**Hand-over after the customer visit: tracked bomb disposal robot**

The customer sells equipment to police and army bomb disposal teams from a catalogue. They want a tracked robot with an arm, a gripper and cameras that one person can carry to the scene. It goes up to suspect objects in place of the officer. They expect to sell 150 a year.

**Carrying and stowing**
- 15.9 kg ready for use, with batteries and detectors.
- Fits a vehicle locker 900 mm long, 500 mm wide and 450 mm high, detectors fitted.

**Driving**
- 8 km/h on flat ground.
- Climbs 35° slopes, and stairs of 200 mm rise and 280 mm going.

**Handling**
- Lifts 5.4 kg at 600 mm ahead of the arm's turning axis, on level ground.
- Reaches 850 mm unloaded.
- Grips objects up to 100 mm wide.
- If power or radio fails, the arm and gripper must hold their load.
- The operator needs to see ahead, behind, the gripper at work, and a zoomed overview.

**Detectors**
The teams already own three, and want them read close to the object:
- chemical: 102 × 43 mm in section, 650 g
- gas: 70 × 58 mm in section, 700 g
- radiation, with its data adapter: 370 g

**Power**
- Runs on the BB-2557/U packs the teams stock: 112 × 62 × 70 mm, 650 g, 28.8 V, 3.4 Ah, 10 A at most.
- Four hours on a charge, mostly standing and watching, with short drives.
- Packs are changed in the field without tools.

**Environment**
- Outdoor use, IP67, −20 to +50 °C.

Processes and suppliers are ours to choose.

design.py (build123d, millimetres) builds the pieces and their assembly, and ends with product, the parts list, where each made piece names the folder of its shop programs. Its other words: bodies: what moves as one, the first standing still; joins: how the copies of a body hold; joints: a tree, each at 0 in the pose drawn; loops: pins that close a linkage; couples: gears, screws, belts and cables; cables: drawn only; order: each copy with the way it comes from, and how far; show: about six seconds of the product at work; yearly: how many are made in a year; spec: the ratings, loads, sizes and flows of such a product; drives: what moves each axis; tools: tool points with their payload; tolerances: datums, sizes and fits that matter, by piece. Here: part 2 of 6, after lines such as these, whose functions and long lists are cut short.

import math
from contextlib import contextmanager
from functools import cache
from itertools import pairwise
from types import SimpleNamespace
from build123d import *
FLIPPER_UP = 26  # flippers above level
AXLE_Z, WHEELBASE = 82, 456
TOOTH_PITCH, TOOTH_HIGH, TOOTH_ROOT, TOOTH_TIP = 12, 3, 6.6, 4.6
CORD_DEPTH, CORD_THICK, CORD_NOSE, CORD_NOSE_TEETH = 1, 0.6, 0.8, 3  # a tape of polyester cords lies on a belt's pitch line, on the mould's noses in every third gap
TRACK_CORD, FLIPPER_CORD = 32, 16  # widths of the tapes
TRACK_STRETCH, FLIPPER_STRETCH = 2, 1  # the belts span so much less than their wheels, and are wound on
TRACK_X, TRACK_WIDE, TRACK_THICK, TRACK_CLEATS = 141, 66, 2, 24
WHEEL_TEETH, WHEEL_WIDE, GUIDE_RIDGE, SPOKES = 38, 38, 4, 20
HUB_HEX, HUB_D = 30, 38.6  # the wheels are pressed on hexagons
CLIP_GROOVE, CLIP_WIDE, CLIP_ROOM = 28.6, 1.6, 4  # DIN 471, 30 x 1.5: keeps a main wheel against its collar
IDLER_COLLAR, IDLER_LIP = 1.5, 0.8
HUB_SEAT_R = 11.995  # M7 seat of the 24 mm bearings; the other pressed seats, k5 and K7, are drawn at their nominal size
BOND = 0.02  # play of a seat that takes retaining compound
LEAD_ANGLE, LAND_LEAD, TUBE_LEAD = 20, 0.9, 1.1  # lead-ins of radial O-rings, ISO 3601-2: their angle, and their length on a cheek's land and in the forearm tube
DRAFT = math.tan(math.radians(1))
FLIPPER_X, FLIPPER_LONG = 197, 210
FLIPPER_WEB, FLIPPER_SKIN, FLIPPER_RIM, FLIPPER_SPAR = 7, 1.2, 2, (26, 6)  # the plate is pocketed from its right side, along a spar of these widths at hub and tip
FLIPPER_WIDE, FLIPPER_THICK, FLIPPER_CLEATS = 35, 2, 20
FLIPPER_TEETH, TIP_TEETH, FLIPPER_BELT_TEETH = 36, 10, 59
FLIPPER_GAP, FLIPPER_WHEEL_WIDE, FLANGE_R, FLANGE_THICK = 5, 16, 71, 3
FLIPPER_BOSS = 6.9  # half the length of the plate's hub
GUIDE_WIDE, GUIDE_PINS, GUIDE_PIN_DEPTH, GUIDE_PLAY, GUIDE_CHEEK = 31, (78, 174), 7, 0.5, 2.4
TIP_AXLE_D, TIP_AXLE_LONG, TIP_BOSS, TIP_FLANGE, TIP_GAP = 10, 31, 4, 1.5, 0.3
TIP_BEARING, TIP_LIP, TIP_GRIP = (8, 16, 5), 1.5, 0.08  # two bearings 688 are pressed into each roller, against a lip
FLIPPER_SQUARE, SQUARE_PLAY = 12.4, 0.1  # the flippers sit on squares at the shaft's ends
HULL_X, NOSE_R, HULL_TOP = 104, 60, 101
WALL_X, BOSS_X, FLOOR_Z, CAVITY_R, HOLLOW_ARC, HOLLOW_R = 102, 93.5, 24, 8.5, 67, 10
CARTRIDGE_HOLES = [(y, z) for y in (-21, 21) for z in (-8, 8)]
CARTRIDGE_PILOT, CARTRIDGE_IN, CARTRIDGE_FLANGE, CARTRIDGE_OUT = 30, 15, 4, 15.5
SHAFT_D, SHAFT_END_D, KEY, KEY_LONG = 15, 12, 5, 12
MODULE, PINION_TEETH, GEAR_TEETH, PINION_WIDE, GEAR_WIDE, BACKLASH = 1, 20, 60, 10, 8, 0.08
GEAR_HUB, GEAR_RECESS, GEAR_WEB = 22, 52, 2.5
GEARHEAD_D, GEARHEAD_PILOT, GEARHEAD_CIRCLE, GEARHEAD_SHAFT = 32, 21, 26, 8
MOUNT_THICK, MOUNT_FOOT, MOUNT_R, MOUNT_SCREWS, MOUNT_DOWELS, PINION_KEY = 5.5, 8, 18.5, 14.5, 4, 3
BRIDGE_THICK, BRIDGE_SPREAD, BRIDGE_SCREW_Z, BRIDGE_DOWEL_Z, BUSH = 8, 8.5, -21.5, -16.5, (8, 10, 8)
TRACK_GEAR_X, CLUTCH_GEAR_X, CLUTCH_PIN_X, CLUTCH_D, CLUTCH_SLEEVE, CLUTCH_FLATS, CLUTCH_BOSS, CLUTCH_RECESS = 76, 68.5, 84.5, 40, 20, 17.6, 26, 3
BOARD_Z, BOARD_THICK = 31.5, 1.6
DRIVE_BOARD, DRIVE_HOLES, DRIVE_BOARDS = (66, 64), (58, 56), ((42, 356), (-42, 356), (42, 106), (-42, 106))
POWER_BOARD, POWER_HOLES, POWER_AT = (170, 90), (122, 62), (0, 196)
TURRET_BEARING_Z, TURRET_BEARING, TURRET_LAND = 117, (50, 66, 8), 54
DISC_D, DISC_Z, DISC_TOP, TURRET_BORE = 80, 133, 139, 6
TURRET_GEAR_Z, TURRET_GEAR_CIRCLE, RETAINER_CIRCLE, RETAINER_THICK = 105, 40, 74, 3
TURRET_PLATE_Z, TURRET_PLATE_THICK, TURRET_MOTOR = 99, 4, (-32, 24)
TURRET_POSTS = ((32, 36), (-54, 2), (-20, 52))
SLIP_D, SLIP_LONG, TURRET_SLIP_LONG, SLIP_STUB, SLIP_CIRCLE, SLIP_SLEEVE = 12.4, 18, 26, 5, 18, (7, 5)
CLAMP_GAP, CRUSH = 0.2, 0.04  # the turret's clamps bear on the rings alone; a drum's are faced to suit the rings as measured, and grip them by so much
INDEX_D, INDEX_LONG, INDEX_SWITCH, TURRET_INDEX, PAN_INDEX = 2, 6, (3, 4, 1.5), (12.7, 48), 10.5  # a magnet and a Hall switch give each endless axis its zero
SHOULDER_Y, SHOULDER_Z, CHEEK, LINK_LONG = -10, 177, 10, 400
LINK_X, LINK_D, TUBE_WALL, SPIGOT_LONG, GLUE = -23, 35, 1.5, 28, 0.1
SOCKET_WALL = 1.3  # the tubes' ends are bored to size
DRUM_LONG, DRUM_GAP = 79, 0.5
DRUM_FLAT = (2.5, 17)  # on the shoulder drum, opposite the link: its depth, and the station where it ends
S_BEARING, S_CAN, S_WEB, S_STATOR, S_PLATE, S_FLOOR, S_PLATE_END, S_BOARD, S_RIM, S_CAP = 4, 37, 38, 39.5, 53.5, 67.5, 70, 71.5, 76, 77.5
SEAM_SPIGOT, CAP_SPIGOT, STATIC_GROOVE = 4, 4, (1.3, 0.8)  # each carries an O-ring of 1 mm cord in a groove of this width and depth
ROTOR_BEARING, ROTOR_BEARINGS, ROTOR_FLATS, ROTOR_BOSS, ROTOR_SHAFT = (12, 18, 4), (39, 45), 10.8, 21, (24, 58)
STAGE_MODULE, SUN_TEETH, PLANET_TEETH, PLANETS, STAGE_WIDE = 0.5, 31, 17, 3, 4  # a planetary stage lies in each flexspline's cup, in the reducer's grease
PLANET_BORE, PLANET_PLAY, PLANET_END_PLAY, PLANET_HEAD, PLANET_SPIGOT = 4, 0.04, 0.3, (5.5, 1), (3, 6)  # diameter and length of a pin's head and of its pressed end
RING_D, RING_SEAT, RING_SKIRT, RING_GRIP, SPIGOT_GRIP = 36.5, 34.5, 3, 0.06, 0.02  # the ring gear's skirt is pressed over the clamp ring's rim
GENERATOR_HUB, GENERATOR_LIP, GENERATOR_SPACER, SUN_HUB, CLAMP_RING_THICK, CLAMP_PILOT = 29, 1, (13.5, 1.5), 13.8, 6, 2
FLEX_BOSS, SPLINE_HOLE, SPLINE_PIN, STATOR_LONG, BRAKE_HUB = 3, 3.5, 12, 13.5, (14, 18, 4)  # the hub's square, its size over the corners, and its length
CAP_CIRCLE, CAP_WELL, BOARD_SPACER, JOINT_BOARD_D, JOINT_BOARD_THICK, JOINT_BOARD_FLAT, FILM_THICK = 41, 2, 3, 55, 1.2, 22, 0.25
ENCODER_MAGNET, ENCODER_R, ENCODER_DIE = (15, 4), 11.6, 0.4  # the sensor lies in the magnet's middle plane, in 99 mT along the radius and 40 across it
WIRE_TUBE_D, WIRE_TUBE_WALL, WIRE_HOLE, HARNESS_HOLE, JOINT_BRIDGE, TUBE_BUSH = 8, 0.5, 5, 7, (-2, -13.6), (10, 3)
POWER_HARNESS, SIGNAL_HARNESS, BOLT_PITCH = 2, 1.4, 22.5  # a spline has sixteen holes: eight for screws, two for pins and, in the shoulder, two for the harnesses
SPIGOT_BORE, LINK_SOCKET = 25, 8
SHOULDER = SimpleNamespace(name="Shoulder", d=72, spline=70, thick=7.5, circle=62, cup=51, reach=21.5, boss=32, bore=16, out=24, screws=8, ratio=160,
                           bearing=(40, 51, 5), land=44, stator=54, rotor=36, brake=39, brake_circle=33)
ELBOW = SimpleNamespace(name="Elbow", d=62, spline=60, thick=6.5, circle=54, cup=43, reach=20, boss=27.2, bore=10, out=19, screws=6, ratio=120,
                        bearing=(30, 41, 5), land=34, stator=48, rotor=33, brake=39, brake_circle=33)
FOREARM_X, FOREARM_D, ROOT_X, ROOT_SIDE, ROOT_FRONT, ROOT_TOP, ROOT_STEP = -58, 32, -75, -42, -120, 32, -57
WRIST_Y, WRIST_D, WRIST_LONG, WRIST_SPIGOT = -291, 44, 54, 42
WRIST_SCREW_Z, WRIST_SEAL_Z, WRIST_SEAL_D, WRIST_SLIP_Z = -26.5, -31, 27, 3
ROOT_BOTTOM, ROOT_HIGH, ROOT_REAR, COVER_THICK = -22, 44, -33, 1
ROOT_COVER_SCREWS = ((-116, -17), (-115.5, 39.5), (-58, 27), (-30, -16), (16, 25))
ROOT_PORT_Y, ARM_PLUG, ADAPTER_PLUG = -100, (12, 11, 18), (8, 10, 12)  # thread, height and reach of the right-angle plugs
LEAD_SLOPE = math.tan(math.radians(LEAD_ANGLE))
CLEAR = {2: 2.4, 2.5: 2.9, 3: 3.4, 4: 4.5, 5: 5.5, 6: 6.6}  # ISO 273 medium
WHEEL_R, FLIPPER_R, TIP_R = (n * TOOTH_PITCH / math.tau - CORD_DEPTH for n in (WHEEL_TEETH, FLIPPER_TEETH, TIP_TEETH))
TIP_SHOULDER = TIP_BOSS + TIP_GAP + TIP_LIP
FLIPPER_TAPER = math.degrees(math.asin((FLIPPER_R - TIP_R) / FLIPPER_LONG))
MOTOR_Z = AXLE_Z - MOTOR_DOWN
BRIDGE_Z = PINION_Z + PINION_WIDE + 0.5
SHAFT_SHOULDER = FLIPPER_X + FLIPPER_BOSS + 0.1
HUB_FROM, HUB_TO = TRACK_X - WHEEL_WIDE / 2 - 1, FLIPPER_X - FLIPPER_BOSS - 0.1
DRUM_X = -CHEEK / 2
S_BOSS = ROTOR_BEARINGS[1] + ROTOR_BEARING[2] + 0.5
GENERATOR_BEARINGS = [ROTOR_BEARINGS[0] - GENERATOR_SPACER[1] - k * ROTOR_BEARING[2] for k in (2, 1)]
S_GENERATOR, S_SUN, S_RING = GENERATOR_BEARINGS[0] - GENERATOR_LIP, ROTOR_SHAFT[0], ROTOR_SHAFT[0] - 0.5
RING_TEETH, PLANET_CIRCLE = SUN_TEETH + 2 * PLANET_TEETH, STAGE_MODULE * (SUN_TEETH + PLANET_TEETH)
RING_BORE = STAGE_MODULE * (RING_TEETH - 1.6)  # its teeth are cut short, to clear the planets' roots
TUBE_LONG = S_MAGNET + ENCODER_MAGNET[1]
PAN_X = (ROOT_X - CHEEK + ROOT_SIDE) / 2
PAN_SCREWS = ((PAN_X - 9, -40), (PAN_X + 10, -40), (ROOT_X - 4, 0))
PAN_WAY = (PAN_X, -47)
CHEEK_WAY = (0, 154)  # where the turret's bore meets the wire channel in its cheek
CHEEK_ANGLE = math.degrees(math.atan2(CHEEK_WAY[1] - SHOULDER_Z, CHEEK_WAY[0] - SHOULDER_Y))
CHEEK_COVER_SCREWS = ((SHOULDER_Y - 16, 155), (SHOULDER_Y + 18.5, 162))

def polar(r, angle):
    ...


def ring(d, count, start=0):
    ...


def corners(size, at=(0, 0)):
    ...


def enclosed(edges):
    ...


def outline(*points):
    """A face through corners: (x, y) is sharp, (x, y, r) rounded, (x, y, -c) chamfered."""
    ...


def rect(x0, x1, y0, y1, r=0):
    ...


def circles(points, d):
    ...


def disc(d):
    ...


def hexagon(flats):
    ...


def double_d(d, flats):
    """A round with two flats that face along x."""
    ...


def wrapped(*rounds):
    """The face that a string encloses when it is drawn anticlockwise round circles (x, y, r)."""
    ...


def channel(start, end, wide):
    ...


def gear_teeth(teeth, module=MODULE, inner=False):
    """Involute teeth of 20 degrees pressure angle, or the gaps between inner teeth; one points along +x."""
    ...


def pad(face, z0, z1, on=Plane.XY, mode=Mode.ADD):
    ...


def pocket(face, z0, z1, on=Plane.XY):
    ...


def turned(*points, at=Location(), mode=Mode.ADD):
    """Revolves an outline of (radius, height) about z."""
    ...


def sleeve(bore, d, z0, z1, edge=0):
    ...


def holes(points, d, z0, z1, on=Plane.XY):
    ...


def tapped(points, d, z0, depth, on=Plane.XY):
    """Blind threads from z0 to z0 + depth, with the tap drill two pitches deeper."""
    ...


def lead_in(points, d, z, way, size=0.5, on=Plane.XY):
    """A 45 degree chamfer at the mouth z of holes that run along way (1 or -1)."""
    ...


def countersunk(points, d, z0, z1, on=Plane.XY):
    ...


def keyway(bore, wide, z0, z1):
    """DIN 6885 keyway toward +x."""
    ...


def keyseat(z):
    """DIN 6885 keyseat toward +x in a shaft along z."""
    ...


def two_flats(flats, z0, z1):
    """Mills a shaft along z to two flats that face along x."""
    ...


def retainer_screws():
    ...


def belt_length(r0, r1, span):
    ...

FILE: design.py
def on_belt(s, r0, r1, span):
    """The frame on a belt's land, y outward, s along its cords from the far side of the first wheel."""
    taper, whole = math.asin((r0 - r1) / span), belt_length(r0, r1, span)
    s %= whole
    way, s = (1, s) if s <= whole / 2 else (-1, whole - s)
    wrap, run = (r0 + CORD_DEPTH) * (math.pi / 2 + taper), span * math.cos(taper)
    out = math.degrees(math.pi - min(s, wrap) / (r0 + CORD_DEPTH) - max(s - wrap - run, 0) / (r1 + CORD_DEPTH))
    part = min(max((s - wrap) / run, 0), 1)
    x, y = polar(r0 + (r1 - r0) * part, out)
    return Pos(x + span * part, way * y) * Rot(0, 0, way * out - 90)


def cord_band(r0, r1, span):
    inner, outer = CORD_DEPTH - CORD_THICK / 2, CORD_DEPTH + CORD_THICK / 2
    return wrapped((0, 0, r0 + outer), (span, 0, r1 + outer)) - wrapped((0, 0, r0 + inner), (span, 0, r1 + inner))


def belt(r0, r1, span, wide, thick, cord, teeth, first_tooth, cleat, cleats, first_cleat):
    """An endless toothed belt, moulded over a tape of width cord; cleat is (base, top, height, width at the base, width at the top)."""
    whole = belt_length(r0, r1, span)
    base, top, high, wide_base, wide_top = cleat
    pad(wrapped((0, 0, r0 + thick), (span, 0, r1 + thick)), -wide / 2, wide / 2)
    pocket(wrapped((0, 0, r0), (span, 0, r1)), -wide / 2, wide / 2)
    tooth = outline((-TOOTH_TIP / 2, -TOOTH_HIGH), (TOOTH_TIP / 2, -TOOTH_HIGH), (TOOTH_ROOT / 2 + 0.2, 0.6), (-TOOTH_ROOT / 2 - 0.2, 0.6))
    all_teeth = Sketch([on_belt(first_tooth + whole * k / teeth, r0, r1, span) * tooth.face() for k in range(teeth)])
    pad(all_teeth, -wide / 2, wide / 2)
    sunk, inset = 1.5, ((base - top) / 2, (wide_base - wide_top) / 2)
    with Locations(*(on_belt(first_cleat + whole * k / cleats, r0, r1, span) * Pos(0, thick - sunk) for k in range(cleats))):
        Wedge(base, high + sunk, wide_base, *inset, base - inset[0], wide_base - inset[1], align=(Align.CENTER, Align.MIN, Align.CENTER))
    nose = rect(-CORD_NOSE / 2, CORD_NOSE / 2, -0.5, CORD_DEPTH).face()
    noses = Sketch([on_belt(first_tooth + whole * (k + 0.5) / teeth, r0, r1, span) * nose for k in range(0, teeth, CORD_NOSE_TEETH)])
    pocket(noses - cord_band(r0, r1, span), -wide / 2, wide / 2)
    pocket(cord_band(r0, r1, span), -cord / 2, cord / 2)


@cache
def make_main_track():
    """Tape and polyurethane stretch by their length under 48 kN, so the belt is wound on with 140 N. The peak pull of 124 N leaves 57 N in the slack run;
    at 50 C and with the polyurethane relaxed, 30 N. A tooth needs 9.4 mm of slack to jump."""
    span = WHEELBASE - TRACK_STRETCH
    ridge = channel((0, 0), (span, 0), 2 * (WHEEL_R + 0.5)) - channel((0, 0), (span, 0), 2 * (WHEEL_R - TOOTH_HIGH - 0.2))
    cleat = (15, 7, AXLE_Z - WHEEL_R - TRACK_THICK, TRACK_WIDE - 2, TRACK_WIDE - 20)
    with BuildPart() as track:
        belt(WHEEL_R, WHEEL_R, span, TRACK_WIDE, TRACK_THICK, TRACK_CORD, 3 * WHEEL_TEETH, 0, cleat, TRACK_CLEATS, 0)
        pad(ridge, -GUIDE_RIDGE / 2, GUIDE_RIDGE / 2)  # runs in the wheels' grooves
    return track.part


def first_flipper_tooth():
    return math.radians(-FLIPPER_UP % (360 / FLIPPER_TEETH)) * (FLIPPER_R + CORD_DEPTH)


@cache
def make_flipper_track():
    cleat = (11, 5, 3.5, FLIPPER_WIDE - 2, FLIPPER_WIDE - 10)
    with BuildPart() as track:
        belt(FLIPPER_R, TIP_R, FLIPPER_LONG - FLIPPER_STRETCH, FLIPPER_WIDE, FLIPPER_THICK, FLIPPER_CORD, FLIPPER_BELT_TEETH, first_flipper_tooth(), cleat, FLIPPER_CLEATS, 0)
    return track.part


@cache
def make_track_cord():
    with BuildPart() as tape:
        pad(cord_band(WHEEL_R, WHEEL_R, WHEELBASE - TRACK_STRETCH), -TRACK_CORD / 2, TRACK_CORD / 2)
    return tape.part


@cache
def make_flipper_cord():
    with BuildPart() as tape:
        pad(cord_band(FLIPPER_R, TIP_R, FLIPPER_LONG - FLIPPER_STRETCH), -FLIPPER_CORD / 2, FLIPPER_CORD / 2)
    return tape.part


def spoke(rim_r, thick):
    """A curved spoke from the hub to the rim."""
    line = ((HUB_D / 2 - 1.5, 0), (HUB_D / 2 + 22, 3), (rim_r + 1, 19))
    flanks = [[polar(r, a + way * math.degrees(thick / 2 / r)) for r, a in line] for way in (-1, 1)]
    back, front = flanks[0], flanks[1][::-1]
    return enclosed([Edge.make_three_point_arc(*back), Edge.make_line(back[-1], front[0]), Edge.make_three_point_arc(*front), Edge.make_line(front[-1], back[0])]).face()


def spokes(rim_r, thick, heights, parting):
    sections = [Pos(0, 0, z) * spoke(rim_r, thick - 2.2 * DRAFT * abs(z - parting)) for z in heights]
    one = loft(sections, ruled=True, mode=Mode.PRIVATE)
    with PolarLocations(0, SPOKES):
        add(one)


def grooves(r, count, z0, z1):
    """Room for a belt's teeth, opening toward z1."""
    def section(z):
        more = 0.25 + DRAFT * abs(z - z0)
        floor, tip, root = r - TOOTH_HIGH - more, TOOTH_TIP / 2 + more, TOOTH_ROOT / 2 + more + 0.35
        return Pos(0, 0, z) * outline((floor, -tip), (r + 1, -root), (r + 1, root), (floor, tip)).face()
    one = loft([section(z0), section(z1)], ruled=True, mode=Mode.PRIVATE)
    with PolarLocations(0, count):
        add(one, mode=Mode.SUBTRACT)


@cache
def moulded_main_wheel():
    half, inner, hub = WHEEL_WIDE / 2, WHEEL_R - TOOTH_HIGH - 2, HUB_D / 2
    lean = DRAFT * half
    with BuildPart() as wheel:
        turned((inner, 0), (inner + lean, -half), (WHEEL_R - lean, -half), (WHEEL_R, 0), (WHEEL_R - lean, half), (inner + lean, half))
        turned((0, CLIP_ROOM - half), (hub - lean, CLIP_ROOM - half), (hub, 0), (hub - lean, half), (0, half))
        spokes(inner, 1.7, (6 - half, 0, half - 6), 0)
        for way in (-1, 1):
            grooves(WHEEL_R, WHEEL_TEETH, way * GUIDE_RIDGE / 4, way * (half + 1))
        pocket(hexagon(HUB_HEX), -half, half)
    return wheel.part


@cache
def make_main_wheel():
    floor, half = WHEEL_R - TOOTH_HIGH - 0.5, GUIDE_RIDGE / 2 + 0.5
    with BuildPart() as wheel:
        add(moulded_main_wheel())
        turned((floor, -half), (WHEEL_R + 1, -half), (WHEEL_R + 1, half), (floor, half), mode=Mode.SUBTRACT)
    return wheel.part


@cache
def make_flipper_wheel():
    """Two of these face each other across the flipper plate; z runs outward from it."""
    wide, inner, hub, face_r = FLIPPER_WHEEL_WIDE, FLIPPER_R - TOOTH_HIGH - 1.9, HUB_D / 2, 54
    flange = wide - FLANGE_THICK
    lean = DRAFT * flange
    with BuildPart() as wheel:
        turned((inner + lean, 0), (FLIPPER_R - lean, 0), (FLIPPER_R, flange), (FLANGE_R, flange), (FLANGE_R - 0.2, wide, 1.5), (face_r + 0.2, wide, 1), (face_r, flange), (inner, flange))
        turned((0, 0), (hub - lean, 0), (hub, flange), (hub - 0.1, wide - IDLER_COLLAR), (0, wide - IDLER_COLLAR))
        spokes(inner, 2, (2, flange), flange)
        grooves(FLIPPER_R, FLIPPER_TEETH, flange, -1)
        pocket(hexagon(HUB_HEX), 0, wide)
    return wheel.part


def hex_seat(z0, z1):
    """Mills a turned blank to the wheels' hexagon, 0.05 tight."""
    with BuildSketch(mode=Mode.PRIVATE) as waste:
        Circle(HUB_D)
        add(hexagon(HUB_HEX + 0.05), mode=Mode.SUBTRACT)
    pocket(waste.sketch, z0, z1)


def clip_seat(z):
    """The outline of a hub from its round end, over the circlip's groove, to the hexagon, which begins at z."""
    r = HUB_HEX / 2 - 0.05
    return (r, z - CLIP_WIDE), (CLIP_GROOVE / 2, z - CLIP_WIDE), (CLIP_GROOVE / 2, z), (18, z, -1.5)


@cache
def make_bearing_cartridge():  # z runs outward from the hull's side
    pilot = CARTRIDGE_PILOT / 2 - 0.02
    with BuildPart() as cartridge:
        turned((HUB_SEAT_R, -CARTRIDGE_IN, -0.5), (pilot, -CARTRIDGE_IN, -0.5), (pilot, 0), (27, 0, -0.5), (27, CARTRIDGE_FLANGE, -0.5), (17, CARTRIDGE_FLANGE),
               (17, CARTRIDGE_OUT, -0.5), (14, CARTRIDGE_OUT, -0.5), (14, 2), (11, 2), (11, 5 - CARTRIDGE_IN), (HUB_SEAT_R, 5 - CARTRIDGE_IN))
        for way in (-1, 1):
            pocket(outline((-30, way * 11), (-8, way * 18), (8, way * 18), (30, way * 11), (30, way * 30), (-30, way * 30)), 0, CARTRIDGE_FLANGE)
        holes(CARTRIDGE_HOLES, CLEAR[4], 0, CARTRIDGE_FLANGE)
    return cartridge.part


@cache
def make_rear_axle():
    """z runs outward from the inner end; the wheel is pressed on from there, up to the collar."""
    at = lambda x: x - TRACK_GEAR_X - 0.2
    shoulder, seat, collar, end = at(HUB_FROM - 0.1), at(TRACK_X - WHEEL_WIDE / 2), at(TRACK_X + WHEEL_WIDE / 2), at(TRACK_X + WHEEL_WIDE / 2 + 8)
    with BuildPart() as axle:
        turned((0, 0), (SHAFT_D / 2, 0, -0.5), (SHAFT_D / 2, shoulder), (10, shoulder, -0.3), (10, seat), (HUB_HEX / 2 - 0.05, seat, -0.5), *clip_seat(seat + CLIP_ROOM),
               (18, collar), (19, collar), (19, collar + 2.5, -0.5), (12, collar + 2.5), (12, end, -0.5), (10, end, -0.5), (10, seat + 5), (0, seat + 5))
        hex_seat(seat - 1, collar)
        keyseat(KEY_LONG / 2 + 0.6)
        tapped([(0, 0)], 5, 0, 10)
    return axle.part


@cache
def make_front_hub():  # idles on the flipper shaft and carries a main wheel and a flipper wheel
    long, collar = HUB_TO - HUB_FROM, (TRACK_X + WHEEL_WIDE / 2 - HUB_FROM, FLIPPER_X - FLIPPER_GAP - FLIPPER_WHEEL_WIDE + IDLER_COLLAR - HUB_FROM)
    with BuildPart() as hub:
        turned((HUB_SEAT_R, 0, -0.5), (HUB_HEX / 2 - 0.05, 0, -0.5), *clip_seat(collar[0] - WHEEL_WIDE + CLIP_ROOM), (18, collar[0]), (19, collar[0]), (19, collar[0] + 2), (14, collar[0] + 2),
               (14, collar[1] - 2), (19, collar[1] - 2), (19, collar[1]), (18, collar[1]), (18, long, -1.5), (HUB_SEAT_R, long, -0.5), (HUB_SEAT_R, long - 5), (11, long - 5), (11, 5), (HUB_SEAT_R, 5))
        hex_seat(-1, collar[0])
        hex_seat(collar[1], long + 1)
    return hub.part


@cache
def make_idler_hub():
    """The lip lies behind the bearing and the collar in front of the wheel, so that neither can be pulled off."""
    long = FLIPPER_X + FLIPPER_GAP + FLIPPER_WHEEL_WIDE - SHAFT_SHOULDER
    with BuildPart() as hub:
        turned((11, -IDLER_LIP), (18, -IDLER_LIP, -1.5), (18, long - IDLER_COLLAR), (19, long - IDLER_COLLAR), (19, long, -0.5), (HUB_SEAT_R, long, -0.5), (HUB_SEAT_R, 0), (11, 0))
        hex_seat(-1, long - IDLER_COLLAR)
    return hub.part


@cache
def make_hub_cap():
    with BuildPart() as cap:
        turned((CLEAR[6] / 2, 0), (7.8, 0), (7.8, 0.5), (11.7, 0.5, -0.3), (11.7, 8.5, -1), (6, 8.5, -0.5), (6, 2.5), (CLEAR[6] / 2, 2.5))
    return cap.part


@cache
def make_seal_sleeve():  # hardened and ground for the lip of a shaft seal, DIN 3760
    with BuildPart() as part:
        long = HUB_FROM - HULL_X - 9.1
        turned((SHAFT_D / 2 + 0.03, 0, -0.3), (9, 0), (10, 1), (10, long - 1.2), (8.8, long), (SHAFT_D / 2 + 0.03, long, -0.3))
    return part.part


@cache
def make_axle_spacer():
    with BuildPart() as spacer:
        sleeve(SHAFT_D + 0.1, 17.8, 0, CARTRIDGE_IN - 3, 0.3)
    return spacer.part


# ======== Flippers


def flipper_square(play, across):
    half = (FLIPPER_SQUARE + play) / 2
    return rect(-half, half, -half, half) & disc(across)


@cache
def make_flipper_shaft():
    end = SHAFT_SHOULDER + 5.8
    half = [(SHAFT_D / 2, SHAFT_SHOULDER, -0.5), (SHAFT_END_D / 2, SHAFT_SHOULDER), (SHAFT_END_D / 2, end, -0.5), (0, end)]
    with BuildPart() as shaft:
        turned(*half, *((r, -z, *edge) for r, z, *edge in reversed(half)))
        for way in (-1, 1):
            pocket(disc(2 * SHAFT_D) - flipper_square(0, 2 * SHAFT_D), way * HUB_TO, way * SHAFT_SHOULDER)
            tapped([(0, 0)], 6, way * end, -way * 11)
        holes([(0, CLUTCH_PIN_X)], 5, -SHAFT_D, SHAFT_D, Plane.YZ)
    return shaft.part


def guide_frame(edge):
    """On the flipper's upper (-1) or lower (1) edge: x along the track, y toward it."""
    out = 90 - FLIPPER_TAPER
    x, y = polar(FLIPPER_R - TOOTH_HIGH - GUIDE_PLAY, out)
    return Rot(90 - 90 * edge, 0, 0) * Pos(x, y) * Rot(0, 0, -FLIPPER_TAPER)


@cache
def make_flipper_plate():
    """A sideways push of 200 N at its tip stresses it to 180 MPa, and moves it 0.9 toward the wheels' rims, which are 1.5 away."""
    under, half, root, r = 3.2, FLIPPER_WEB / 2, 15, 4.2
    inset = TOOTH_HIGH + GUIDE_PLAY + under
    edge = lambda t, deep, way=1: tuple((guide_frame(way) * Pos(t, -deep)).position)[:2]
    rim = lambda t: (*edge(t, under + FLIPPER_RIM), r)
    spar = lambda x: (x, (FLIPPER_SPAR[0] + (FLIPPER_SPAR[1] - FLIPPER_SPAR[0]) * x / FLIPPER_LONG) / 2, r)
    pins, corner = [edge(t, GUIDE_PIN_DEPTH, way) for way in (-1, 1) for t in GUIDE_PINS], edge(34, under)
    near, far = GUIDE_PINS
    bays = [spar(5), spar(pins[0][0] - 3), rim(near - 4), rim(34.5)], [spar(pins[0][0]), spar(pins[1][0] - 7), rim(far - 4), rim(near + 4)]
    with BuildPart() as plate:
        pad(wrapped((0, 0, FLIPPER_R - inset), (FLIPPER_LONG, 0, TIP_R - inset)), -half, half)
        pad(wrapped((0, 0, root), (corner[0] + r, r - corner[1], r + 2), (2 * FLIPPER_LONG, 0, corner[1]), (corner[0] + r, corner[1] - r, r + 2)), -half, half, mode=Mode.INTERSECT)  # between the wheels
        for bay in bays:
            for way in (-1, 1):
                pocket(outline(*[(x, way * y, r) for x, y, r in bay][::way]), -half, half - FLIPPER_SKIN)
        pad(disc(26), 1 - FLIPPER_BOSS, FLIPPER_BOSS - 1)
        pad(disc(17.6), -FLIPPER_BOSS, FLIPPER_BOSS)
        pad(circles([(FLIPPER_LONG, 0)], 15), -TIP_BOSS, TIP_BOSS)
        pocket(flipper_square(SQUARE_PLAY, SHAFT_D + 0.2), -FLIPPER_BOSS, FLIPPER_BOSS)
        holes([(FLIPPER_LONG, 0)], TIP_AXLE_D, -TIP_BOSS, TIP_BOSS)
        holes(pins, 2.98, -half, half)
        holes([(98, 0), (126, 0)], 6, -half, half)
    return plate.part


def guide_half():
    return FLIPPER_WEB / 2 + 0.1 + GUIDE_CHEEK


def guide_rail(deep):
    """A rail on which the flipper's track slides, slotted for the plate's edge; it stops clear of the wheels and rollers."""
    start = math.sqrt((FLANGE_R + 1.5) ** 2 - (FLIPPER_R - TOOTH_HIGH - GUIDE_PLAY - deep) ** 2)
    side = outline((38, 0, 1), (188, 0, 1), (188, -deep), (start, -deep), (41, -3))
    pad(side, -guide_half(), guide_half())
    pad(outline((38, 0, 1), (188, 0, 1), (188, -3), (41, -3)), -GUIDE_WIDE / 2, GUIDE_WIDE / 2)
    pocket(rect(0, 200, -3, -deep - 1), -FLIPPER_WEB / 2 - 0.1, FLIPPER_WEB / 2 + 0.1)


def guide_pins():
    return [(t, -GUIDE_PIN_DEPTH) for t in GUIDE_PINS]


@cache
def make_flipper_guide():
    deep, pitch, cheek = 16, 20, guide_half()
    with BuildPart() as guide:
        guide_rail(deep)
        for way in (-1, 1):
            gusset = outline((-2.5, way * (cheek - 0.5)), (-2.5, way * GUIDE_WIDE / 2), (-3.5, way * GUIDE_WIDE / 2), (-deep, way * (cheek + 0.5)), (-deep, way * (cheek - 0.5)))
            for t in range(66, 187, pitch):
                pad(gusset, t - 1.5, t + 1.5, Plane.YZ)
        holes(guide_pins(), CLEAR[3], -GUIDE_WIDE, GUIDE_WIDE)
    return guide.part


@cache
def make_flipper_skid():
    with BuildPart() as skid:
        guide_rail(11)
        for way in (-1, 1):
            pad(outline((48, -2.5), (188, -2.5), (188, -10.5), (58, -10.5)), way * (GUIDE_WIDE / 2 - 2), way * GUIDE_WIDE / 2)
        holes(guide_pins(), CLEAR[3], -GUIDE_WIDE, GUIDE_WIDE)
    return skid.part


@cache
def make_tip_axle():
    """Its middle is pressed into the plate. The bearings slide onto g6 seats, and the end screws clamp their inner rings to the shoulders."""
    r, seat = TIP_AXLE_D / 2, TIP_BEARING[0] / 2 - 0.005
    half = [(r + 0.015, TIP_BOSS), (r - 0.05, TIP_BOSS + 0.5), (r - 0.05, TIP_SHOULDER), (seat, TIP_SHOULDER), (seat, TIP_AXLE_LONG / 2, -0.3), (0, TIP_AXLE_LONG / 2)]
    with BuildPart() as axle:
        turned(*half, *((r, -z, *edge) for r, z, *edge in reversed(half)))
        for way in (-1, 1):
            tapped([(0, 0)], 5, way * TIP_AXLE_LONG / 2, -way * 8.5)
    return axle.part


@cache
def make_tip_roller():
    """The belt's teeth run on it, and its flange keeps the belt from walking off; the lip passes that thrust to the bearings."""
    r, wide, seat = TIP_R - TOOTH_HIGH, FLIPPER_WIDE / 2 - TIP_BOSS, (TIP_BEARING[1] - TIP_GRIP) / 2
    long, lip = wide + TIP_FLANGE, TIP_BEARING[1] / 2 - 1
    with BuildPart() as roller:
        turned((lip, 0), (r, 0, -0.5), (r, wide), (TIP_R + 1, wide, -0.3), (TIP_R + 1, long, -0.5), (seat, long, -0.5), (seat, TIP_LIP), (lip, TIP_LIP))
    return roller.part


# ======== Gears and clutch in the hull


def gearhead_seat(at, thick):
    holes([at], GEARHEAD_PILOT + 0.04, 0, 2.2)
    lead_in([at], GEARHEAD_PILOT + 0.04, 0, 1, 0.3)
    holes([at], 12, 0, thick)
    countersunk([(at[0] + x, at[1] + y) for x, y in ring(GEARHEAD_CIRCLE, 4, 45)], 3, thick, 0)

def mount(foot, foot_top, z0, z1, rows):
    """A plate for a gearmotor on a foot from z0 to z1, which has a pair of screws in each row; z is the motor's axis."""
    pad(outline((-MOUNT_R, foot), (MOUNT_R, foot), (MOUNT_R, MOUNT_R, MOUNT_R), (-MOUNT_R, MOUNT_R, MOUNT_R)), 0, MOUNT_THICK)
    pad(rect(-MOUNT_R, MOUNT_R, foot, foot_top), z0, z1)
    gearhead_seat((0, 0), MOUNT_THICK)
    tapped([(x, row) for x in (-MOUNT_SCREWS, MOUNT_SCREWS) for row in rows], 4, -foot, -10.6, Plane.XZ)
    for d, deep in ((2.98, 7.5), (2.8, 8.5)):
        holes([(x, rows[0]) for x in (-MOUNT_DOWELS, MOUNT_DOWELS)], d, -foot, -foot - deep, Plane.XZ)


@cache
def make_motor_mount():
    """Stands on the hull's floor, and carries a track motor."""
    foot = FLOOR_Z - AXLE_Z
    with BuildPart() as stand:
        mount(foot, foot + 13, MOUNT_THICK - MOUNT_FOOT, MOUNT_THICK, [MOUNT_THICK - MOUNT_FOOT / 2])
        pocket(rect(6 - MOUNT_R, MOUNT_R - 6, foot + 14, -MOUNT_R - 1, 6), 0, MOUNT_THICK)
    return stand.part


def bridge_holes(z):
    return [(way * BRIDGE_SPREAD, z) for way in (-1, 1)]


@cache
def make_flipper_mount():
    """Its foot runs on under the pinion to the bridge."""
    with BuildPart() as stand:
        mount(BOARD_Z - MOTOR_Z, BRIDGE_DOWEL_Z + 3, 0, BRIDGE_Z, [MOUNT_FOOT / 2, BRIDGE_Z - MOUNT_FOOT / 2])
        tapped(bridge_holes(BRIDGE_SCREW_Z), 4, BRIDGE_Z, -9)
        for d, deep in ((2.98, 5), (2.8, 6)):
            holes(bridge_holes(BRIDGE_DOWEL_Z), d, BRIDGE_Z - deep, BRIDGE_Z)
    return stand.part


@cache
def make_pinion_bridge():
    """Holds the far end of the flipper motor's shaft in a bush, which takes two thirds of the tooth force off the gearhead."""
    with BuildPart() as bridge:
        pad(wrapped((0, 0, 8), *((x, BRIDGE_SCREW_Z, 4.5) for x in (-BRIDGE_SPREAD - 1, BRIDGE_SPREAD + 1))), 0, BRIDGE_THICK)
        holes([(0, 0)], BUSH[1] - 0.02, 0, BRIDGE_THICK)
        holes(bridge_holes(BRIDGE_SCREW_Z), CLEAR[4], 0, BRIDGE_THICK)
        holes(bridge_holes(BRIDGE_DOWEL_Z), 3.02, 0, BRIDGE_THICK)
    return bridge.part


@cache
def make_pinion():
    with BuildPart() as pinion:
        pad(gear_teeth(PINION_TEETH), 0, PINION_WIDE)
        holes([(0, 0)], GEARHEAD_SHAFT + 0.02, 0, PINION_WIDE)  # keyed, and bonded with retaining compound
        lead_in([(0, 0)], GEARHEAD_SHAFT + 0.02, 0, 1)
        keyway(GEARHEAD_SHAFT, PINION_KEY, 0, PINION_WIDE)
    return pinion.part


@cache
def make_axle_gear():
    hub = HULL_X - CARTRIDGE_IN - TRACK_GEAR_X
    with BuildPart() as gear:
        pad(gear_teeth(GEAR_TEETH), 0, GEAR_WIDE)
        pad(disc(GEAR_HUB), GEAR_WIDE, hub - 0.5)
        pad(disc(17.8), GEAR_WIDE, hub)
        holes([(0, 0)], SHAFT_D + 0.02, 0, hub)
        keyway(SHAFT_D, KEY, 0, hub)
        pocket(disc(GEAR_RECESS) - disc(GEAR_HUB), GEAR_WEB, GEAR_WIDE)
        holes(ring(37, 6, 30), 14, 0, GEAR_WIDE)
    return gear.part


@cache
def make_clutch_gear():
    with BuildPart() as gear:
        pad(gear_teeth(GEAR_TEETH), 0, PINION_WIDE)
        holes([(0, 0)], CLUTCH_SLEEVE, 0, PINION_WIDE)
        for z, way in ((0, 1), (PINION_WIDE, -1)):
            holes([(0, 0)], CLUTCH_D + 10, z, z + way * CLUTCH_RECESS)
            lead_in([(0, 0)], CLUTCH_SLEEVE, z + way * CLUTCH_RECESS, way, 0.3)
    return gear.part


@cache
def make_clutch_hub():
    """z runs outward from the gear's inner face; the nut's thread is M20 x 1."""
    start, flange, r, end = -10.5, PINION_WIDE - CLUTCH_RECESS + 1.5, CLUTCH_SLEEVE / 2, HULL_X - CARTRIDGE_IN - CLUTCH_GEAR_X - 0.5
    with BuildPart() as hub:
        turned((SHAFT_D / 2 + 0.01, start, -0.5), (r, start, -0.5), (r, -4), (r - 0.7, -4), (r - 0.7, -2), (r - 0.02, -2), (r - 0.02, flange), (CLUTCH_D / 2, flange),
               (CLUTCH_D / 2, flange + 3, -0.5), (CLUTCH_BOSS / 2, flange + 3), (CLUTCH_BOSS / 2, end, -0.5), (SHAFT_D / 2 + 0.01, end, -0.5))
        two_flats(CLUTCH_FLATS, start, CLUTCH_RECESS - 0.5)  # turn the pressure plate
        holes([(0, CLUTCH_PIN_X - CLUTCH_GEAR_X)], 4.98, -CLUTCH_BOSS, CLUTCH_BOSS, Plane.XZ)
    return hub.part


@cache
def make_clutch_plate():
    with BuildPart() as plate:
        pad(disc(CLUTCH_D), 0, 3)
        pocket(double_d(CLUTCH_SLEEVE + 0.2, CLUTCH_FLATS + 0.1), 0, 3)
    return plate.part


# ======== Circuit boards


def bare_board(size, pattern):
    pad(rect(-size[0] / 2, size[0] / 2, -size[1] / 2, size[1] / 2, 2), 0, BOARD_THICK)
    holes(corners(pattern), 3.2, 0, BOARD_THICK)


@cache
def make_power_board():
    with BuildPart() as board:
        bare_board(POWER_BOARD, POWER_HOLES)
    return board.part


@cache
def make_drive_board():
    with BuildPart() as board:
        bare_board(DRIVE_BOARD, DRIVE_HOLES)
    return board.part


@cache
def make_joint_board():
    with BuildPart() as board:
        sleeve(ENCODER_MAGNET[0] + 1.4, JOINT_BOARD_D, 0, JOINT_BOARD_THICK)
        pocket(rect(JOINT_BOARD_FLAT, JOINT_BOARD_D, -JOINT_BOARD_D, JOINT_BOARD_D), 0, JOINT_BOARD_THICK)
        holes(cap_posts(), 3.2, 0, JOINT_BOARD_THICK)
    return board.part


@cache
def make_board_insulator():  # lies between the joint board's vias and the brake plate
    x, y = JOINT_BRIDGE
    with BuildPart() as film:
        pad(disc(JOINT_BOARD_D), 0, FILM_THICK)
        pocket(rect(JOINT_BOARD_FLAT, JOINT_BOARD_D, -JOINT_BOARD_D, JOINT_BOARD_D), 0, FILM_THICK)
        holes([(0, 0)], ENCODER_MAGNET[0] + 1.4, 0, FILM_THICK)
        pocket(rect(x - 5.5, x + 5.5, y - 3.5, y + 3.5, 0.5), 0, FILM_THICK)
        holes(cap_posts(), 6.6, 0, FILM_THICK)
    return film.part


# ======== Turret


def output_screws(joint, channel):
    """The screws from a cheek into the flexspline; the wire channel takes the place of one."""
    return ring(joint.out, joint.screws, channel)[1:]


def spline_seat(joint):
    return S_CAN - joint.thick


def flex_seat(joint):
    return spline_seat(joint) - joint.reach


def clamp_seat(joint):
    return flex_seat(joint) + FLEX_BOSS + 0.5


def output_seat(joint):
    """How deep in the cheek the heads of the output screws bear; the elbow's screws are 5 longer."""
    return 6.5 if joint is SHOULDER else 5.2


def cheek_face(joint, at, channel, inner, way, on=Plane.YZ):
    """Gives a cheek its seal land, screw holes and wire hole; way points from the cheek into the drum."""
    outer, r, end = inner - way * CHEEK, joint.land / 2, way * S_BEARING
    turned((0, 0), (r, 0), (r, end - way * LAND_LEAD), (r - LAND_LEAD * LEAD_SLOPE, end), (0, end), at=on.location * Pos(*at, inner))  # the tapered end leads the O-ring on
    holes([at], joint.bearing[0] + 0.04, inner, inner + way * S_BEARING, on)
    lead_in([at], joint.bearing[0] + 0.04, inner + way * S_BEARING, -way, 0.3, on)
    holes([at], joint.out + 9.4, outer, outer + way * output_seat(joint), on)
    holes([(at[0] + y, at[1] + z) for y, z in output_screws(joint, channel)], CLEAR[5], outer, inner, on)
    holes([at], HARNESS_HOLE, outer, inner, on)


@cache
def make_turret():
    r, axis, seat = SHOULDER.land / 2, (SHOULDER_Y, SHOULDER_Z), TURRET_BEARING_Z + TURRET_BEARING[2]
    front, rear, slip_top = SHOULDER_Y - r, SHOULDER_Y + r, TURRET_PLATE_Z + TURRET_PLATE_THICK + TURRET_SLIP_LONG + 0.5
    end, shoulder, bore = TURRET_BEARING_Z - 3, TURRET_BEARING_Z + CLAMP_GAP, 10.5
    with BuildPart() as turret:
        turned((bore, end), (14.98, end, -0.5), (14.98, shoulder), (TURRET_BEARING[0] / 2, shoulder, -0.5), (TURRET_BEARING[0] / 2, seat),
               (TURRET_LAND / 2, seat, -0.5), (TURRET_LAND / 2, DISC_Z), (DISC_D / 2, DISC_Z, -0.5), (DISC_D / 2, DISC_TOP), (0, DISC_TOP), (0, slip_top), (bore, slip_top))
        pad(outline((front - 7, DISC_TOP - 1), (rear + 22, DISC_TOP - 1), (rear + 22, DISC_TOP), (rear + 16, DISC_TOP, 7), (rear, DISC_TOP + 12, 7), (rear, SHOULDER_Z + r, r), (front, SHOULDER_Z + r, r),
                    (front, DISC_TOP, 7), (front - 7, DISC_TOP)), -CHEEK / 2, CHEEK / 2, Plane.YZ)
        cheek_face(SHOULDER, axis, CHEEK_ANGLE, DRUM_X, -1)
        pocket(channel(axis, CHEEK_WAY, 6.2), CHEEK / 2, CHEEK / 2 - 7, Plane.YZ)
        holes([(0, 0)], TURRET_BORE, slip_top, CHEEK_WAY[1] + 2)
        holes([(0, 0)], SLIP_SLEEVE[0], slip_top, slip_top + SLIP_SLEEVE[1])
        holes([polar(*TURRET_INDEX)], INDEX_D + 0.05, end, end + 2)
        tapped(CHEEK_COVER_SCREWS, 2.5, CHEEK / 2, -6, Plane.YZ)
        tapped(ring(TURRET_GEAR_CIRCLE, 6), 4, shoulder, 9)
        holes(ring(TURRET_GEAR_CIRCLE - 1, 6, 30), 7, shoulder, DISC_Z - 2)  # lighten the spindle
    return turret.part


@cache
def make_cheek_cover():
    r = SHOULDER.land / 2 - 0.5
    with BuildPart() as cover:
        pad(outline((SHOULDER_Y - r, 143, 2), (SHOULDER_Y + r, 143, 2), (SHOULDER_Y + r, SHOULDER_Z + r, r), (SHOULDER_Y - r, SHOULDER_Z + r, r)), 0, COVER_THICK)
        holes(CHEEK_COVER_SCREWS, CLEAR[2.5], 0, COVER_THICK)
    return cover.part


@cache
def make_turret_gear():
    high = TURRET_BEARING_Z - TURRET_GEAR_Z
    with BuildPart() as gear:
        pad(gear_teeth(GEAR_TEETH), 0, GEAR_WIDE)
        turned((0, GEAR_WIDE), (28.5, GEAR_WIDE), (28.5, GEAR_WIDE + 1), (TURRET_LAND / 2, high - 1), (TURRET_LAND / 2, high), (0, high))
        holes([(0, 0)], 52, 0, GEAR_WIDE)
        holes([(0, 0)], 30, 0, high)
        lead_in([(0, 0)], 30, high, -1)
        holes(ring(TURRET_GEAR_CIRCLE, 6), CLEAR[4], 0, high)
        holes(ring(TURRET_GEAR_CIRCLE + 1, 6, 30), 7, 0, high)
    return gear.part


@cache
def make_turret_retainer():
    with BuildPart() as retainer:
        sleeve(TURRET_LAND + 6, RETAINER_CIRCLE + 8.5, 0, RETAINER_THICK)
        holes(retainer_screws(), CLEAR[3], 0, RETAINER_THICK)
        pocket(channel(TURRET_MOTOR, [2 * v for v in TURRET_MOTOR], BUSH[1] + 0.4), 0, RETAINER_THICK)
    return retainer.part


@cache
def make_turret_plate():  # carries the turret's motor and slip ring
    with BuildPart() as plate:
        pad(wrapped((0, 0, 15), (*TURRET_POSTS[0], 6), (*TURRET_POSTS[2], 6), (*TURRET_MOTOR, 21), (*TURRET_POSTS[1], 6)), 0, TURRET_PLATE_THICK)
        gearhead_seat(TURRET_MOTOR, TURRET_PLATE_THICK)
        holes(TURRET_POSTS, CLEAR[4], 0, TURRET_PLATE_THICK)
        holes([(0, 0)], 8, 0, TURRET_PLATE_THICK)
        holes([(4, 29)], 20, 0, TURRET_PLATE_THICK)
        holes(ring(SLIP_CIRCLE, 3, 30), 2, 0, TURRET_PLATE_THICK)
    return plate.part


# ======== Shoulder and elbow drums; z runs from the cheek to the cap, and the lower link leaves along +x


def drum_screws(joint):
    if joint is SHOULDER:
        return [polar(joint.circle / 2, way * BOLT_PITCH * (2 * k + 1.5)) for way in (-1, 1) for k in range(4)]
    return ring(joint.circle, 8, BOLT_PITCH)


def harness_ways(joint):
    return [polar(joint.circle / 2, way * BOLT_PITCH / 2) for way in (1, -1)] * (joint is SHOULDER)


def spline_pins(joint):
    return [polar(joint.circle / 2, way * BOLT_PITCH * (4.5 if joint is SHOULDER else 4)) for way in (1, -1)]


def spare_places(joint, r):
    """Between the screws, where no pin or harness passes."""
    return [polar(r, BOLT_PITCH * k) for k in ((-6.5, -2.5, 2.5, 6.5) if joint is SHOULDER else (-6, -2, 2, 6, 8))]


def cap_posts():
    return ring(CAP_CIRCLE, 3, 60)


def brake_screws(joint):
    return ring(joint.brake_circle, 3, 90)


def lug(joint, z0, z1, s):
    """The spigot for the lower link, on a flat that stands 3 proud of the drum."""
    flat, d, bore = joint.d / 2 + 3, LINK_D - 2 * SOCKET_WALL - GLUE, SPIGOT_BORE / 2
    with BuildSketch(mode=Mode.PRIVATE) as plan:
        Circle(joint.d / 2)
        add(rect(0, flat, -LINK_D / 2, LINK_D / 2))
        fillet([v for v in plan.vertices() if 0 < v.X < flat - 1 and abs(v.Y) > 1], 4.2)
    pad(plan.sketch, z0, z1)
    turned((0, 0), (d / 2, 0), (d / 2, SPIGOT_LONG, -0.5), (bore, SPIGOT_LONG), (bore, 3), (0, 3), at=Plane.YZ.offset(flat).location * Pos(0, s))
    holes([(flat + SPIGOT_LONG / 2, 0)], 3.98, s - LINK_D / 2, s + LINK_D / 2)


def sealed_spigot(d, tip, root):
    """The outline, from its tip to its root, of a spigot that slides into a bore of this size; an O-ring's groove lies at its middle."""
    r, (wide, deep), middle, way = d / 2 - BOND, STATIC_GROOVE, (tip + root) / 2, math.copysign(0.5, root - tip)
    return (r, tip, -0.3), (r, middle - way * wide), (d / 2 - deep, middle - way * wide), (d / 2 - deep, middle + way * wide), (r, middle + way * wide), (r, root)


def seam_ring(joint):
    """The station of the O-ring between housing and can. The screws clamp the spline alone; the lip on the lug's side passes over it, and stops short of the other side."""
    return S_CAN + SEAM_SPIGOT / 2 if joint is SHOULDER else spline_seat(joint) - SEAM_SPIGOT / 2


def drum_housing(joint):
    r, seat, face = joint.d / 2, S_BEARING + joint.bearing[2], spline_seat(joint)
    front = (0, DRUM_GAP), (r - 4, DRUM_GAP), (r - 4, S_BEARING), (r, S_BEARING)
    if joint is SHOULDER:
        s, lip = DRUM_X - LINK_X, S_CAN + SEAM_SPIGOT - CLAMP_GAP
        turned(*front, (r, lip), (0, lip))
        lug(joint, S_BEARING, s + LINK_D / 2, s)
        pocket(rect(-r, DRUM_FLAT[0] - r, -r, r), S_BEARING, DRUM_FLAT[1])
        holes([(0, 0)], joint.spline, face, lip)
        lead_in([(0, 0)], joint.spline, lip, -1, 0.4)
        holes([(y, s + 1) for _, y in harness_ways(joint)], 8, joint.circle / 2 - 2.5, r + 7, Plane.YZ)
        holes(harness_ways(joint), 4.5, s, face)
        holes(spline_pins(joint), SPLINE_HOLE, face - SPLINE_PIN / 2 - 1, face)
        holes(spare_places(joint, joint.circle / 2 + 0.5), 6, seat - 2, face)
    else:
        turned(*front, (r, face - SEAM_SPIGOT), *sealed_spigot(joint.spline, face, face - SEAM_SPIGOT)[::-1], (0, face))
    turned((0, 0), (joint.land / 2 + 0.15, 0), (joint.land / 2 + 0.15, S_BEARING - 2.1), (joint.land / 2 + 1.25, S_BEARING - 2.1), (joint.land / 2 + 1.25, S_BEARING), (joint.bearing[1] / 2, S_BEARING),
           (joint.bearing[1] / 2, seat - 0.2, -0.4), (joint.cup / 2 + 2, seat - 0.2), (joint.cup / 2 + 2, face), (0, face), mode=Mode.SUBTRACT)
    tapped(drum_screws(joint), 3, face, S_CAN - 17 - face)


def motor_can(joint):
    """The boss in its middle holds both of the rotor's bearings: the near one is bonded against the lip, and the far one slides."""
    r, seat, stator_r = joint.d / 2, (ROTOR_BEARING[1] + BOND) / 2, (joint.stator + GLUE) / 2
    if joint is SHOULDER:
        turned((0, S_CAN), *sealed_spigot(joint.spline, S_CAN, S_CAN + SEAM_SPIGOT), (r, S_CAN + SEAM_SPIGOT), (r, S_RIM), (0, S_RIM))
        holes(harness_ways(joint), SPLINE_HOLE, S_CAN, S_PLATE)
        holes(spare_places(joint, joint.circle / 2 + 0.3) + spline_pins(joint), 6, S_CAN + SEAM_SPIGOT, S_PLATE)
    else:
        s, lip = LINK_X - ROOT_X, spline_seat(joint) - SEAM_SPIGOT + CLAMP_GAP
        pad(disc(joint.d), lip, S_RIM)
        lug(joint, s - LINK_D / 2, s + LINK_D / 2, s)
        holes([(0, 0)], joint.spline, lip, S_CAN)
        lead_in([(0, 0)], joint.spline, lip, 1, 0.4)
        holes([(0, s + 8)], HARNESS_HOLE, r - 3, r + 7, Plane.YZ)
        holes(spline_pins(joint), SPLINE_HOLE, S_CAN, S_PLATE)
        holes(spare_places(joint, joint.circle / 2 + 0.2), 4.5, S_STATOR, S_PLATE)
    turned((0, S_CAN), (joint.cup / 2 + 1, S_CAN), (joint.cup / 2 + 1, S_WEB), (seat - 0.8, S_WEB), (seat - 0.8, ROTOR_BEARINGS[0]), (seat, ROTOR_BEARINGS[0]), (seat, S_BOSS), (ROTOR_BOSS / 2, S_BOSS),
           (ROTOR_BOSS / 2, S_STATOR), (stator_r, S_STATOR), (stator_r, S_PLATE), (joint.spline / 2, S_PLATE), (joint.spline / 2, S_RIM), (0, S_RIM), mode=Mode.SUBTRACT)
    lead_in([(0, 0)], joint.spline, S_RIM, -1, 0.4)
    holes(drum_screws(joint), CLEAR[3], S_CAN, S_PLATE)


def brake_plate(joint):
    """A cup over the brake; its flange takes the drum's screws, and its floor carries the brake within and the board without."""
    r, wall, pilot, flange = joint.spline / 2 - 0.05, joint.circle / 2 - 3.2, joint.brake / 2 + 0.05, S_PLATE + 2.5
    turned((wall - 1.5, S_PLATE), (r, S_PLATE, -0.3), (r, flange, -0.3), (wall, flange), (wall, S_PLATE_END), (TUBE_BUSH[0] / 2, S_PLATE_END), (TUBE_BUSH[0] / 2, S_FLOOR), (pilot, S_FLOOR),
           (pilot, S_FLOOR - 1), (wall - 1.5, S_FLOOR - 1))
    pad(circles(cap_posts(), 6), S_PLATE_END, S_BOARD)
    holes(drum_screws(joint), CLEAR[3], S_PLATE, flange)
    half = 8.5 if joint is SHOULDER else 5.5
    pocket(rect(pilot + 0.7, joint.d, -half, half, 3.2), S_PLATE, S_PLATE_END)  # for the harnesses and the leads of motor and brake
    countersunk(brake_screws(joint), 3, S_PLATE_END, S_FLOOR)
    holes(cap_posts(), 3, S_FLOOR - 1, S_BOARD)


def drum_cap(joint):
    """Plugs the can, and bears on the board's spacers; its screws lie in wells, on bonded seals."""
    r, root = joint.d / 2, S_RIM + CLAMP_GAP
    skirt, tip = joint.spline / 2 - 2, root - CAP_SPIGOT
    turned((skirt, tip), *sealed_spigot(joint.spline, tip, root), (r, root), (r, DRUM_LONG, 2.5), (0, DRUM_LONG), (0, S_CAP), (skirt, S_CAP))
    pad(circles(cap_posts(), 10.6), S_CAP - 1, S_CAP)
    pad(circles(cap_posts(), 8.6), S_BOARD + JOINT_BOARD_THICK + BOARD_SPACER, S_CAP)
    holes(cap_posts(), CLEAR[3], tip, DRUM_LONG)
    holes(cap_posts(), 8, DRUM_LONG - CAP_WELL, DRUM_LONG)


def output_flange(joint):
    seat, r, bore, face = S_BEARING + joint.bearing[2] - CRUSH, joint.bearing[0] / 2, (WIRE_TUBE_D + BOND) / 2, flex_seat(joint)
    rim = face + FLEX_BOSS - 0.5
    turned((bore, 0), (r, 0, -0.5), (r, seat), (joint.land / 2, seat), (joint.land / 2, rim, -0.3), (joint.boss / 2 + 0.02, rim, -0.3), (joint.boss / 2 + 0.02, face), (bore, face))
    holes(output_screws(joint, 0), CLEAR[5], 0, face)


def clamp_ring(joint):
    """Its pilot centres it in the flexspline's bore, and its rim carries the ring gear."""
    r, pilot = joint.boss / 2, (joint.bore - BOND) / 2  # its foot is no larger than the flexspline's boss, and rounded toward the diaphragm
    bore, rim, web, top = joint.bore / 2 - 0.85, (RING_SEAT + RING_GRIP) / 2, CLAMP_RING_THICK - 1.2, S_RING - clamp_seat(joint)
    turned((bore, -CLAMP_PILOT), (pilot, -CLAMP_PILOT, -0.4), (pilot, 0), (r, 0, 0.5), (r, web), (rim, web), (rim, top, -0.4), (rim - 1.2, top), (rim - 1.2, CLAMP_RING_THICK), (bore, CLAMP_RING_THICK))
    holes(output_screws(joint, 0), 5, 0, CLAMP_RING_THICK)


def bearing_sleeve(joint):
    r, seat, end = joint.cup / 2 + 2, S_BEARING + joint.bearing[2] - CRUSH, spline_seat(joint)
    turned((joint.bearing[1] / 2 - 2, seat), (r - 0.1, seat, -0.3), (r - 0.1, end), (r - 1.1, end), (r - 1.1, seat + 1.2), (joint.bearing[1] / 2 - 2, seat + 1.2))


def drum_piece(features, joint):
    with BuildPart() as piece:
        features(joint)
    return piece.part


def make_shoulder_housing():
    return drum_piece(drum_housing, SHOULDER)


def make_elbow_housing():
    return drum_piece(drum_housing, ELBOW)


def make_shoulder_motor_can():
    return drum_piece(motor_can, SHOULDER)


def make_elbow_motor_can():
    return drum_piece(motor_can, ELBOW)


def make_shoulder_brake_plate():
    return drum_piece(brake_plate, SHOULDER)


def make_elbow_brake_plate():
    return drum_piece(brake_plate, ELBOW)


def make_shoulder_cap():
    return drum_piece(drum_cap, SHOULDER)


def make_elbow_cap():
    return drum_piece(drum_cap, ELBOW)


def make_shoulder_flange():
    return drum_piece(output_flange, SHOULDER)


def make_elbow_flange():
    return drum_piece(output_flange, ELBOW)


def make_shoulder_clamp_ring():
    return drum_piece(clamp_ring, SHOULDER)


def make_elbow_clamp_ring():
    return drum_piece(clamp_ring, ELBOW)


def make_shoulder_sleeve():
    return drum_piece(bearing_sleeve, SHOULDER)


def make_elbow_sleeve():
    return drum_piece(bearing_sleeve, ELBOW)


@cache
def make_rotor_shaft():
    """Its bearings are pressed up to its collar, and the wave generator's slide on; it has flats for the sun gear at one end, and for rotor and brake hub at the other."""
    (bore, _, wide), (near, far), (start, end), way = ROTOR_BEARING, ROTOR_BEARINGS, ROTOR_SHAFT, WIRE_TUBE_D / 2 + 0.3
    r, slip = bore / 2, (bore - BOND) / 2
    with BuildPart() as shaft:
        turned((way, start), (slip, start, -0.3), (slip, near - 1), (r, near), (r, near + wide), (r + 0.8, near + wide), (r + 0.8, far), (r, far), (r, end, -0.3), (way, end))
        two_flats(ROTOR_FLATS - GLUE, start, GENERATOR_BEARINGS[0] + 0.5)
        two_flats(ROTOR_FLATS - GLUE, far + wide + 0.5, end)
    return shaft.part


@cache
def make_sun_gear():
    """Its hub keeps the inner rings of the wave generator's bearings against their spacer"""
    long = GENERATOR_BEARINGS[0] - S_SUN
    with BuildPart() as gear:
        pad(gear_teeth(SUN_TEETH, STAGE_MODULE), 0, STAGE_WIDE)
        pad(disc(SUN_HUB), STAGE_WIDE, long)
        rotor_bore(0, long)
    return gear.part


@cache
def make_planet_gear():
    with BuildPart() as gear:
        pad(gear_teeth(PLANET_TEETH, STAGE_MODULE), 0, STAGE_WIDE)
        holes([(0, 0)], PLANET_BORE, 0, STAGE_WIDE)
    return gear.part


@cache
def make_planet_pin():
    """Pressed into the wave generator up to its shoulder; its head keeps the planet on"""
    (head, high), (spigot, deep), journal, long = PLANET_HEAD, PLANET_SPIGOT, (PLANET_BORE - PLANET_PLAY) / 2, STAGE_WIDE + PLANET_END_PLAY
    r = (spigot + SPIGOT_GRIP) / 2
    with BuildPart() as pin:
        turned((0, -long - high), (head / 2, -long - high, -0.3), (head / 2, -long), (journal, -long), (journal, 0), (r, 0), (r, deep, -0.4), (0, deep))
    return pin.part


@cache
def make_ring_gear():
    top = S_SUN + STAGE_WIDE - S_RING
    with BuildPart() as gear:
        turned((RING_SEAT / 2, -RING_SKIRT, -0.3), (RING_D / 2, -RING_SKIRT), (RING_D / 2, top, -0.3), (RING_BORE / 2, top, -0.4), (RING_BORE / 2, 0), (RING_SEAT / 2, 0))
        pocket(gear_teeth(RING_TEETH, STAGE_MODULE, True), 0, top)
    return gear.part


@cache
def make_wire_tube():  # keeps the wires off the rotor, and carries the output encoder's magnet
    with BuildPart() as tube:
        r, bore = WIRE_TUBE_D / 2, WIRE_TUBE_D / 2 - WIRE_TUBE_WALL
        turned((bore, 0, -0.3), (r, 0), (r, TUBE_LONG), (bore, TUBE_LONG, -0.3))
    return tube.part


@cache
def make_stow_pad():
    """Rubber on the shoulder drum, under the folded forearm."""
    r = SHOULDER.d / 2
    with BuildPart() as part:
        sleeve(2 * r, 2 * r + 6, S_CAN + SEAM_SPIGOT + 1, S_CAN + 25)
        pad(outline((0, 0), polar(2 * r, -19), polar(2 * r, 19)), 0, DRUM_LONG, mode=Mode.INTERSECT)
    return part.part


def link_tube_long():
    return LINK_LONG - (SHOULDER.d + ELBOW.d) / 2 - 6


def arm_tube(d, long, sockets):
    """Drawn tube with a socket of each depth at its ends."""
    sleeve(d - 2 * TUBE_WALL, d, 0, long)
    for z, way, deep in zip((0, long), (1, -1), sockets):
        holes([(0, 0)], d - 2 * SOCKET_WALL, z, z + way * (deep + 1))


@cache
def make_lower_link():
    long = link_tube_long()
    with BuildPart() as tube:
        arm_tube(LINK_D, long, (SPIGOT_LONG, SPIGOT_LONG))
        holes([(0, SPIGOT_LONG / 2), (0, long - SPIGOT_LONG / 2)], 4, -LINK_D, LINK_D, Plane.YZ)
    return tube.part


# ======== Forearm; the origin lies on the elbow's axis


def root_side(inset):
    r = ELBOW.land / 2 + 5 - inset
    return outline((ROOT_FRONT + inset, ROOT_BOTTOM + inset, 2), (r, ROOT_BOTTOM + inset, r), (r, ROOT_TOP - inset), (ROOT_STEP - inset, ROOT_TOP - inset), (ROOT_STEP - inset, ROOT_HIGH - inset),
                   (ROOT_FRONT + inset, ROOT_HIGH - inset, 5))


@cache
def make_forearm_root():
    outer, d = ROOT_X - CHEEK, FOREARM_D - 2 * SOCKET_WALL - GLUE
    with BuildPart() as root:
        pad(root_side(0), outer, ROOT_SIDE, Plane.YZ)
        pocket(rect(ROOT_REAR, 40, -40, 40), ROOT_X, ROOT_SIDE, Plane.YZ)
        cheek_face(ELBOW, (0, 0), 180, ROOT_X, 1)
        turned((0, 0), (d / 2, 0), (d / 2, SPIGOT_LONG, -0.5), (0, SPIGOT_LONG), at=Plane.XZ.offset(-ROOT_FRONT).location * Pos(FOREARM_X, 0))
        # wiring room and its ways
        pocket(outline((-113, -19.5, 8.2), (-35.5, -19.5, 8.2), (-35.5, 21, 8.2), (-62, 21, 4), (-62, 40, 8.2), (-113, 40, 8.2)), outer, ROOT_SIDE - 2, Plane.YZ)
        pocket(channel((0, 0), (-45, 0), 6.2), outer, outer + 7, Plane.YZ)
        pocket(outline((-31, 7, 4.2), (-19, 7, 4.2), (-5, 21, 4.2), (-5, 29, 4.2), (-31, 29, 4.2)), outer, outer + output_seat(ELBOW), Plane.YZ)
        holes([(FOREARM_X, 0)], 22, 105, SPIGOT_LONG - ROOT_FRONT, Plane.XZ)
        holes([(ROOT_FRONT - SPIGOT_LONG / 2, 0)], 3.98, outer, ROOT_SIDE, Plane.YZ)
        holes([PAN_WAY], HARNESS_HOLE, 10, ROOT_TOP)
        holes([(PAN_X, ROOT_PORT_Y + 6)], 12, 30, ROOT_HIGH)  # M12 x 1
        tapped(PAN_SCREWS, 3, ROOT_TOP, -7)
        tapped(ROOT_COVER_SCREWS, 2.5, outer, 6, Plane.YZ)
    return root.part


@cache
def make_root_cover():
    with BuildPart() as cover:
        pad(root_side(0.5), 0, COVER_THICK)
        holes(ROOT_COVER_SCREWS, CLEAR[2.5], 0, COVER_THICK)
    return cover.part


def wrist_screws():
    """Frames on the forearm tube, z outward, measured from its front end."""
    return [Plane((*p, WRIST_SCREW_Z), x_dir=(0, 0, 1), z_dir=(*p, 0)).location for p in ring(FOREARM_D, 4, 45)]


@cache
def make_forearm_tube():
    long, bore = ROOT_FRONT - WRIST_Y, FOREARM_D / 2 - SOCKET_WALL
    with BuildPart() as tube:
        arm_tube(FOREARM_D, long, (SPIGOT_LONG, WRIST_SPIGOT))
        turned((0, long - TUBE_LEAD), (bore, long - TUBE_LEAD), (bore + TUBE_LEAD * LEAD_SLOPE, long), (0, long), mode=Mode.SUBTRACT)  # leads the spigot's O-ring in
        holes([(0, SPIGOT_LONG / 2)], 4, -FOREARM_D, FOREARM_D, Plane.YZ)
        for face in wrist_screws():  # deburred and rounded within, where the O-ring passes
            holes([(0, 0)], 3.1, 1, -3, Plane(Pos(0, 0, long) * face))
    return tube.part
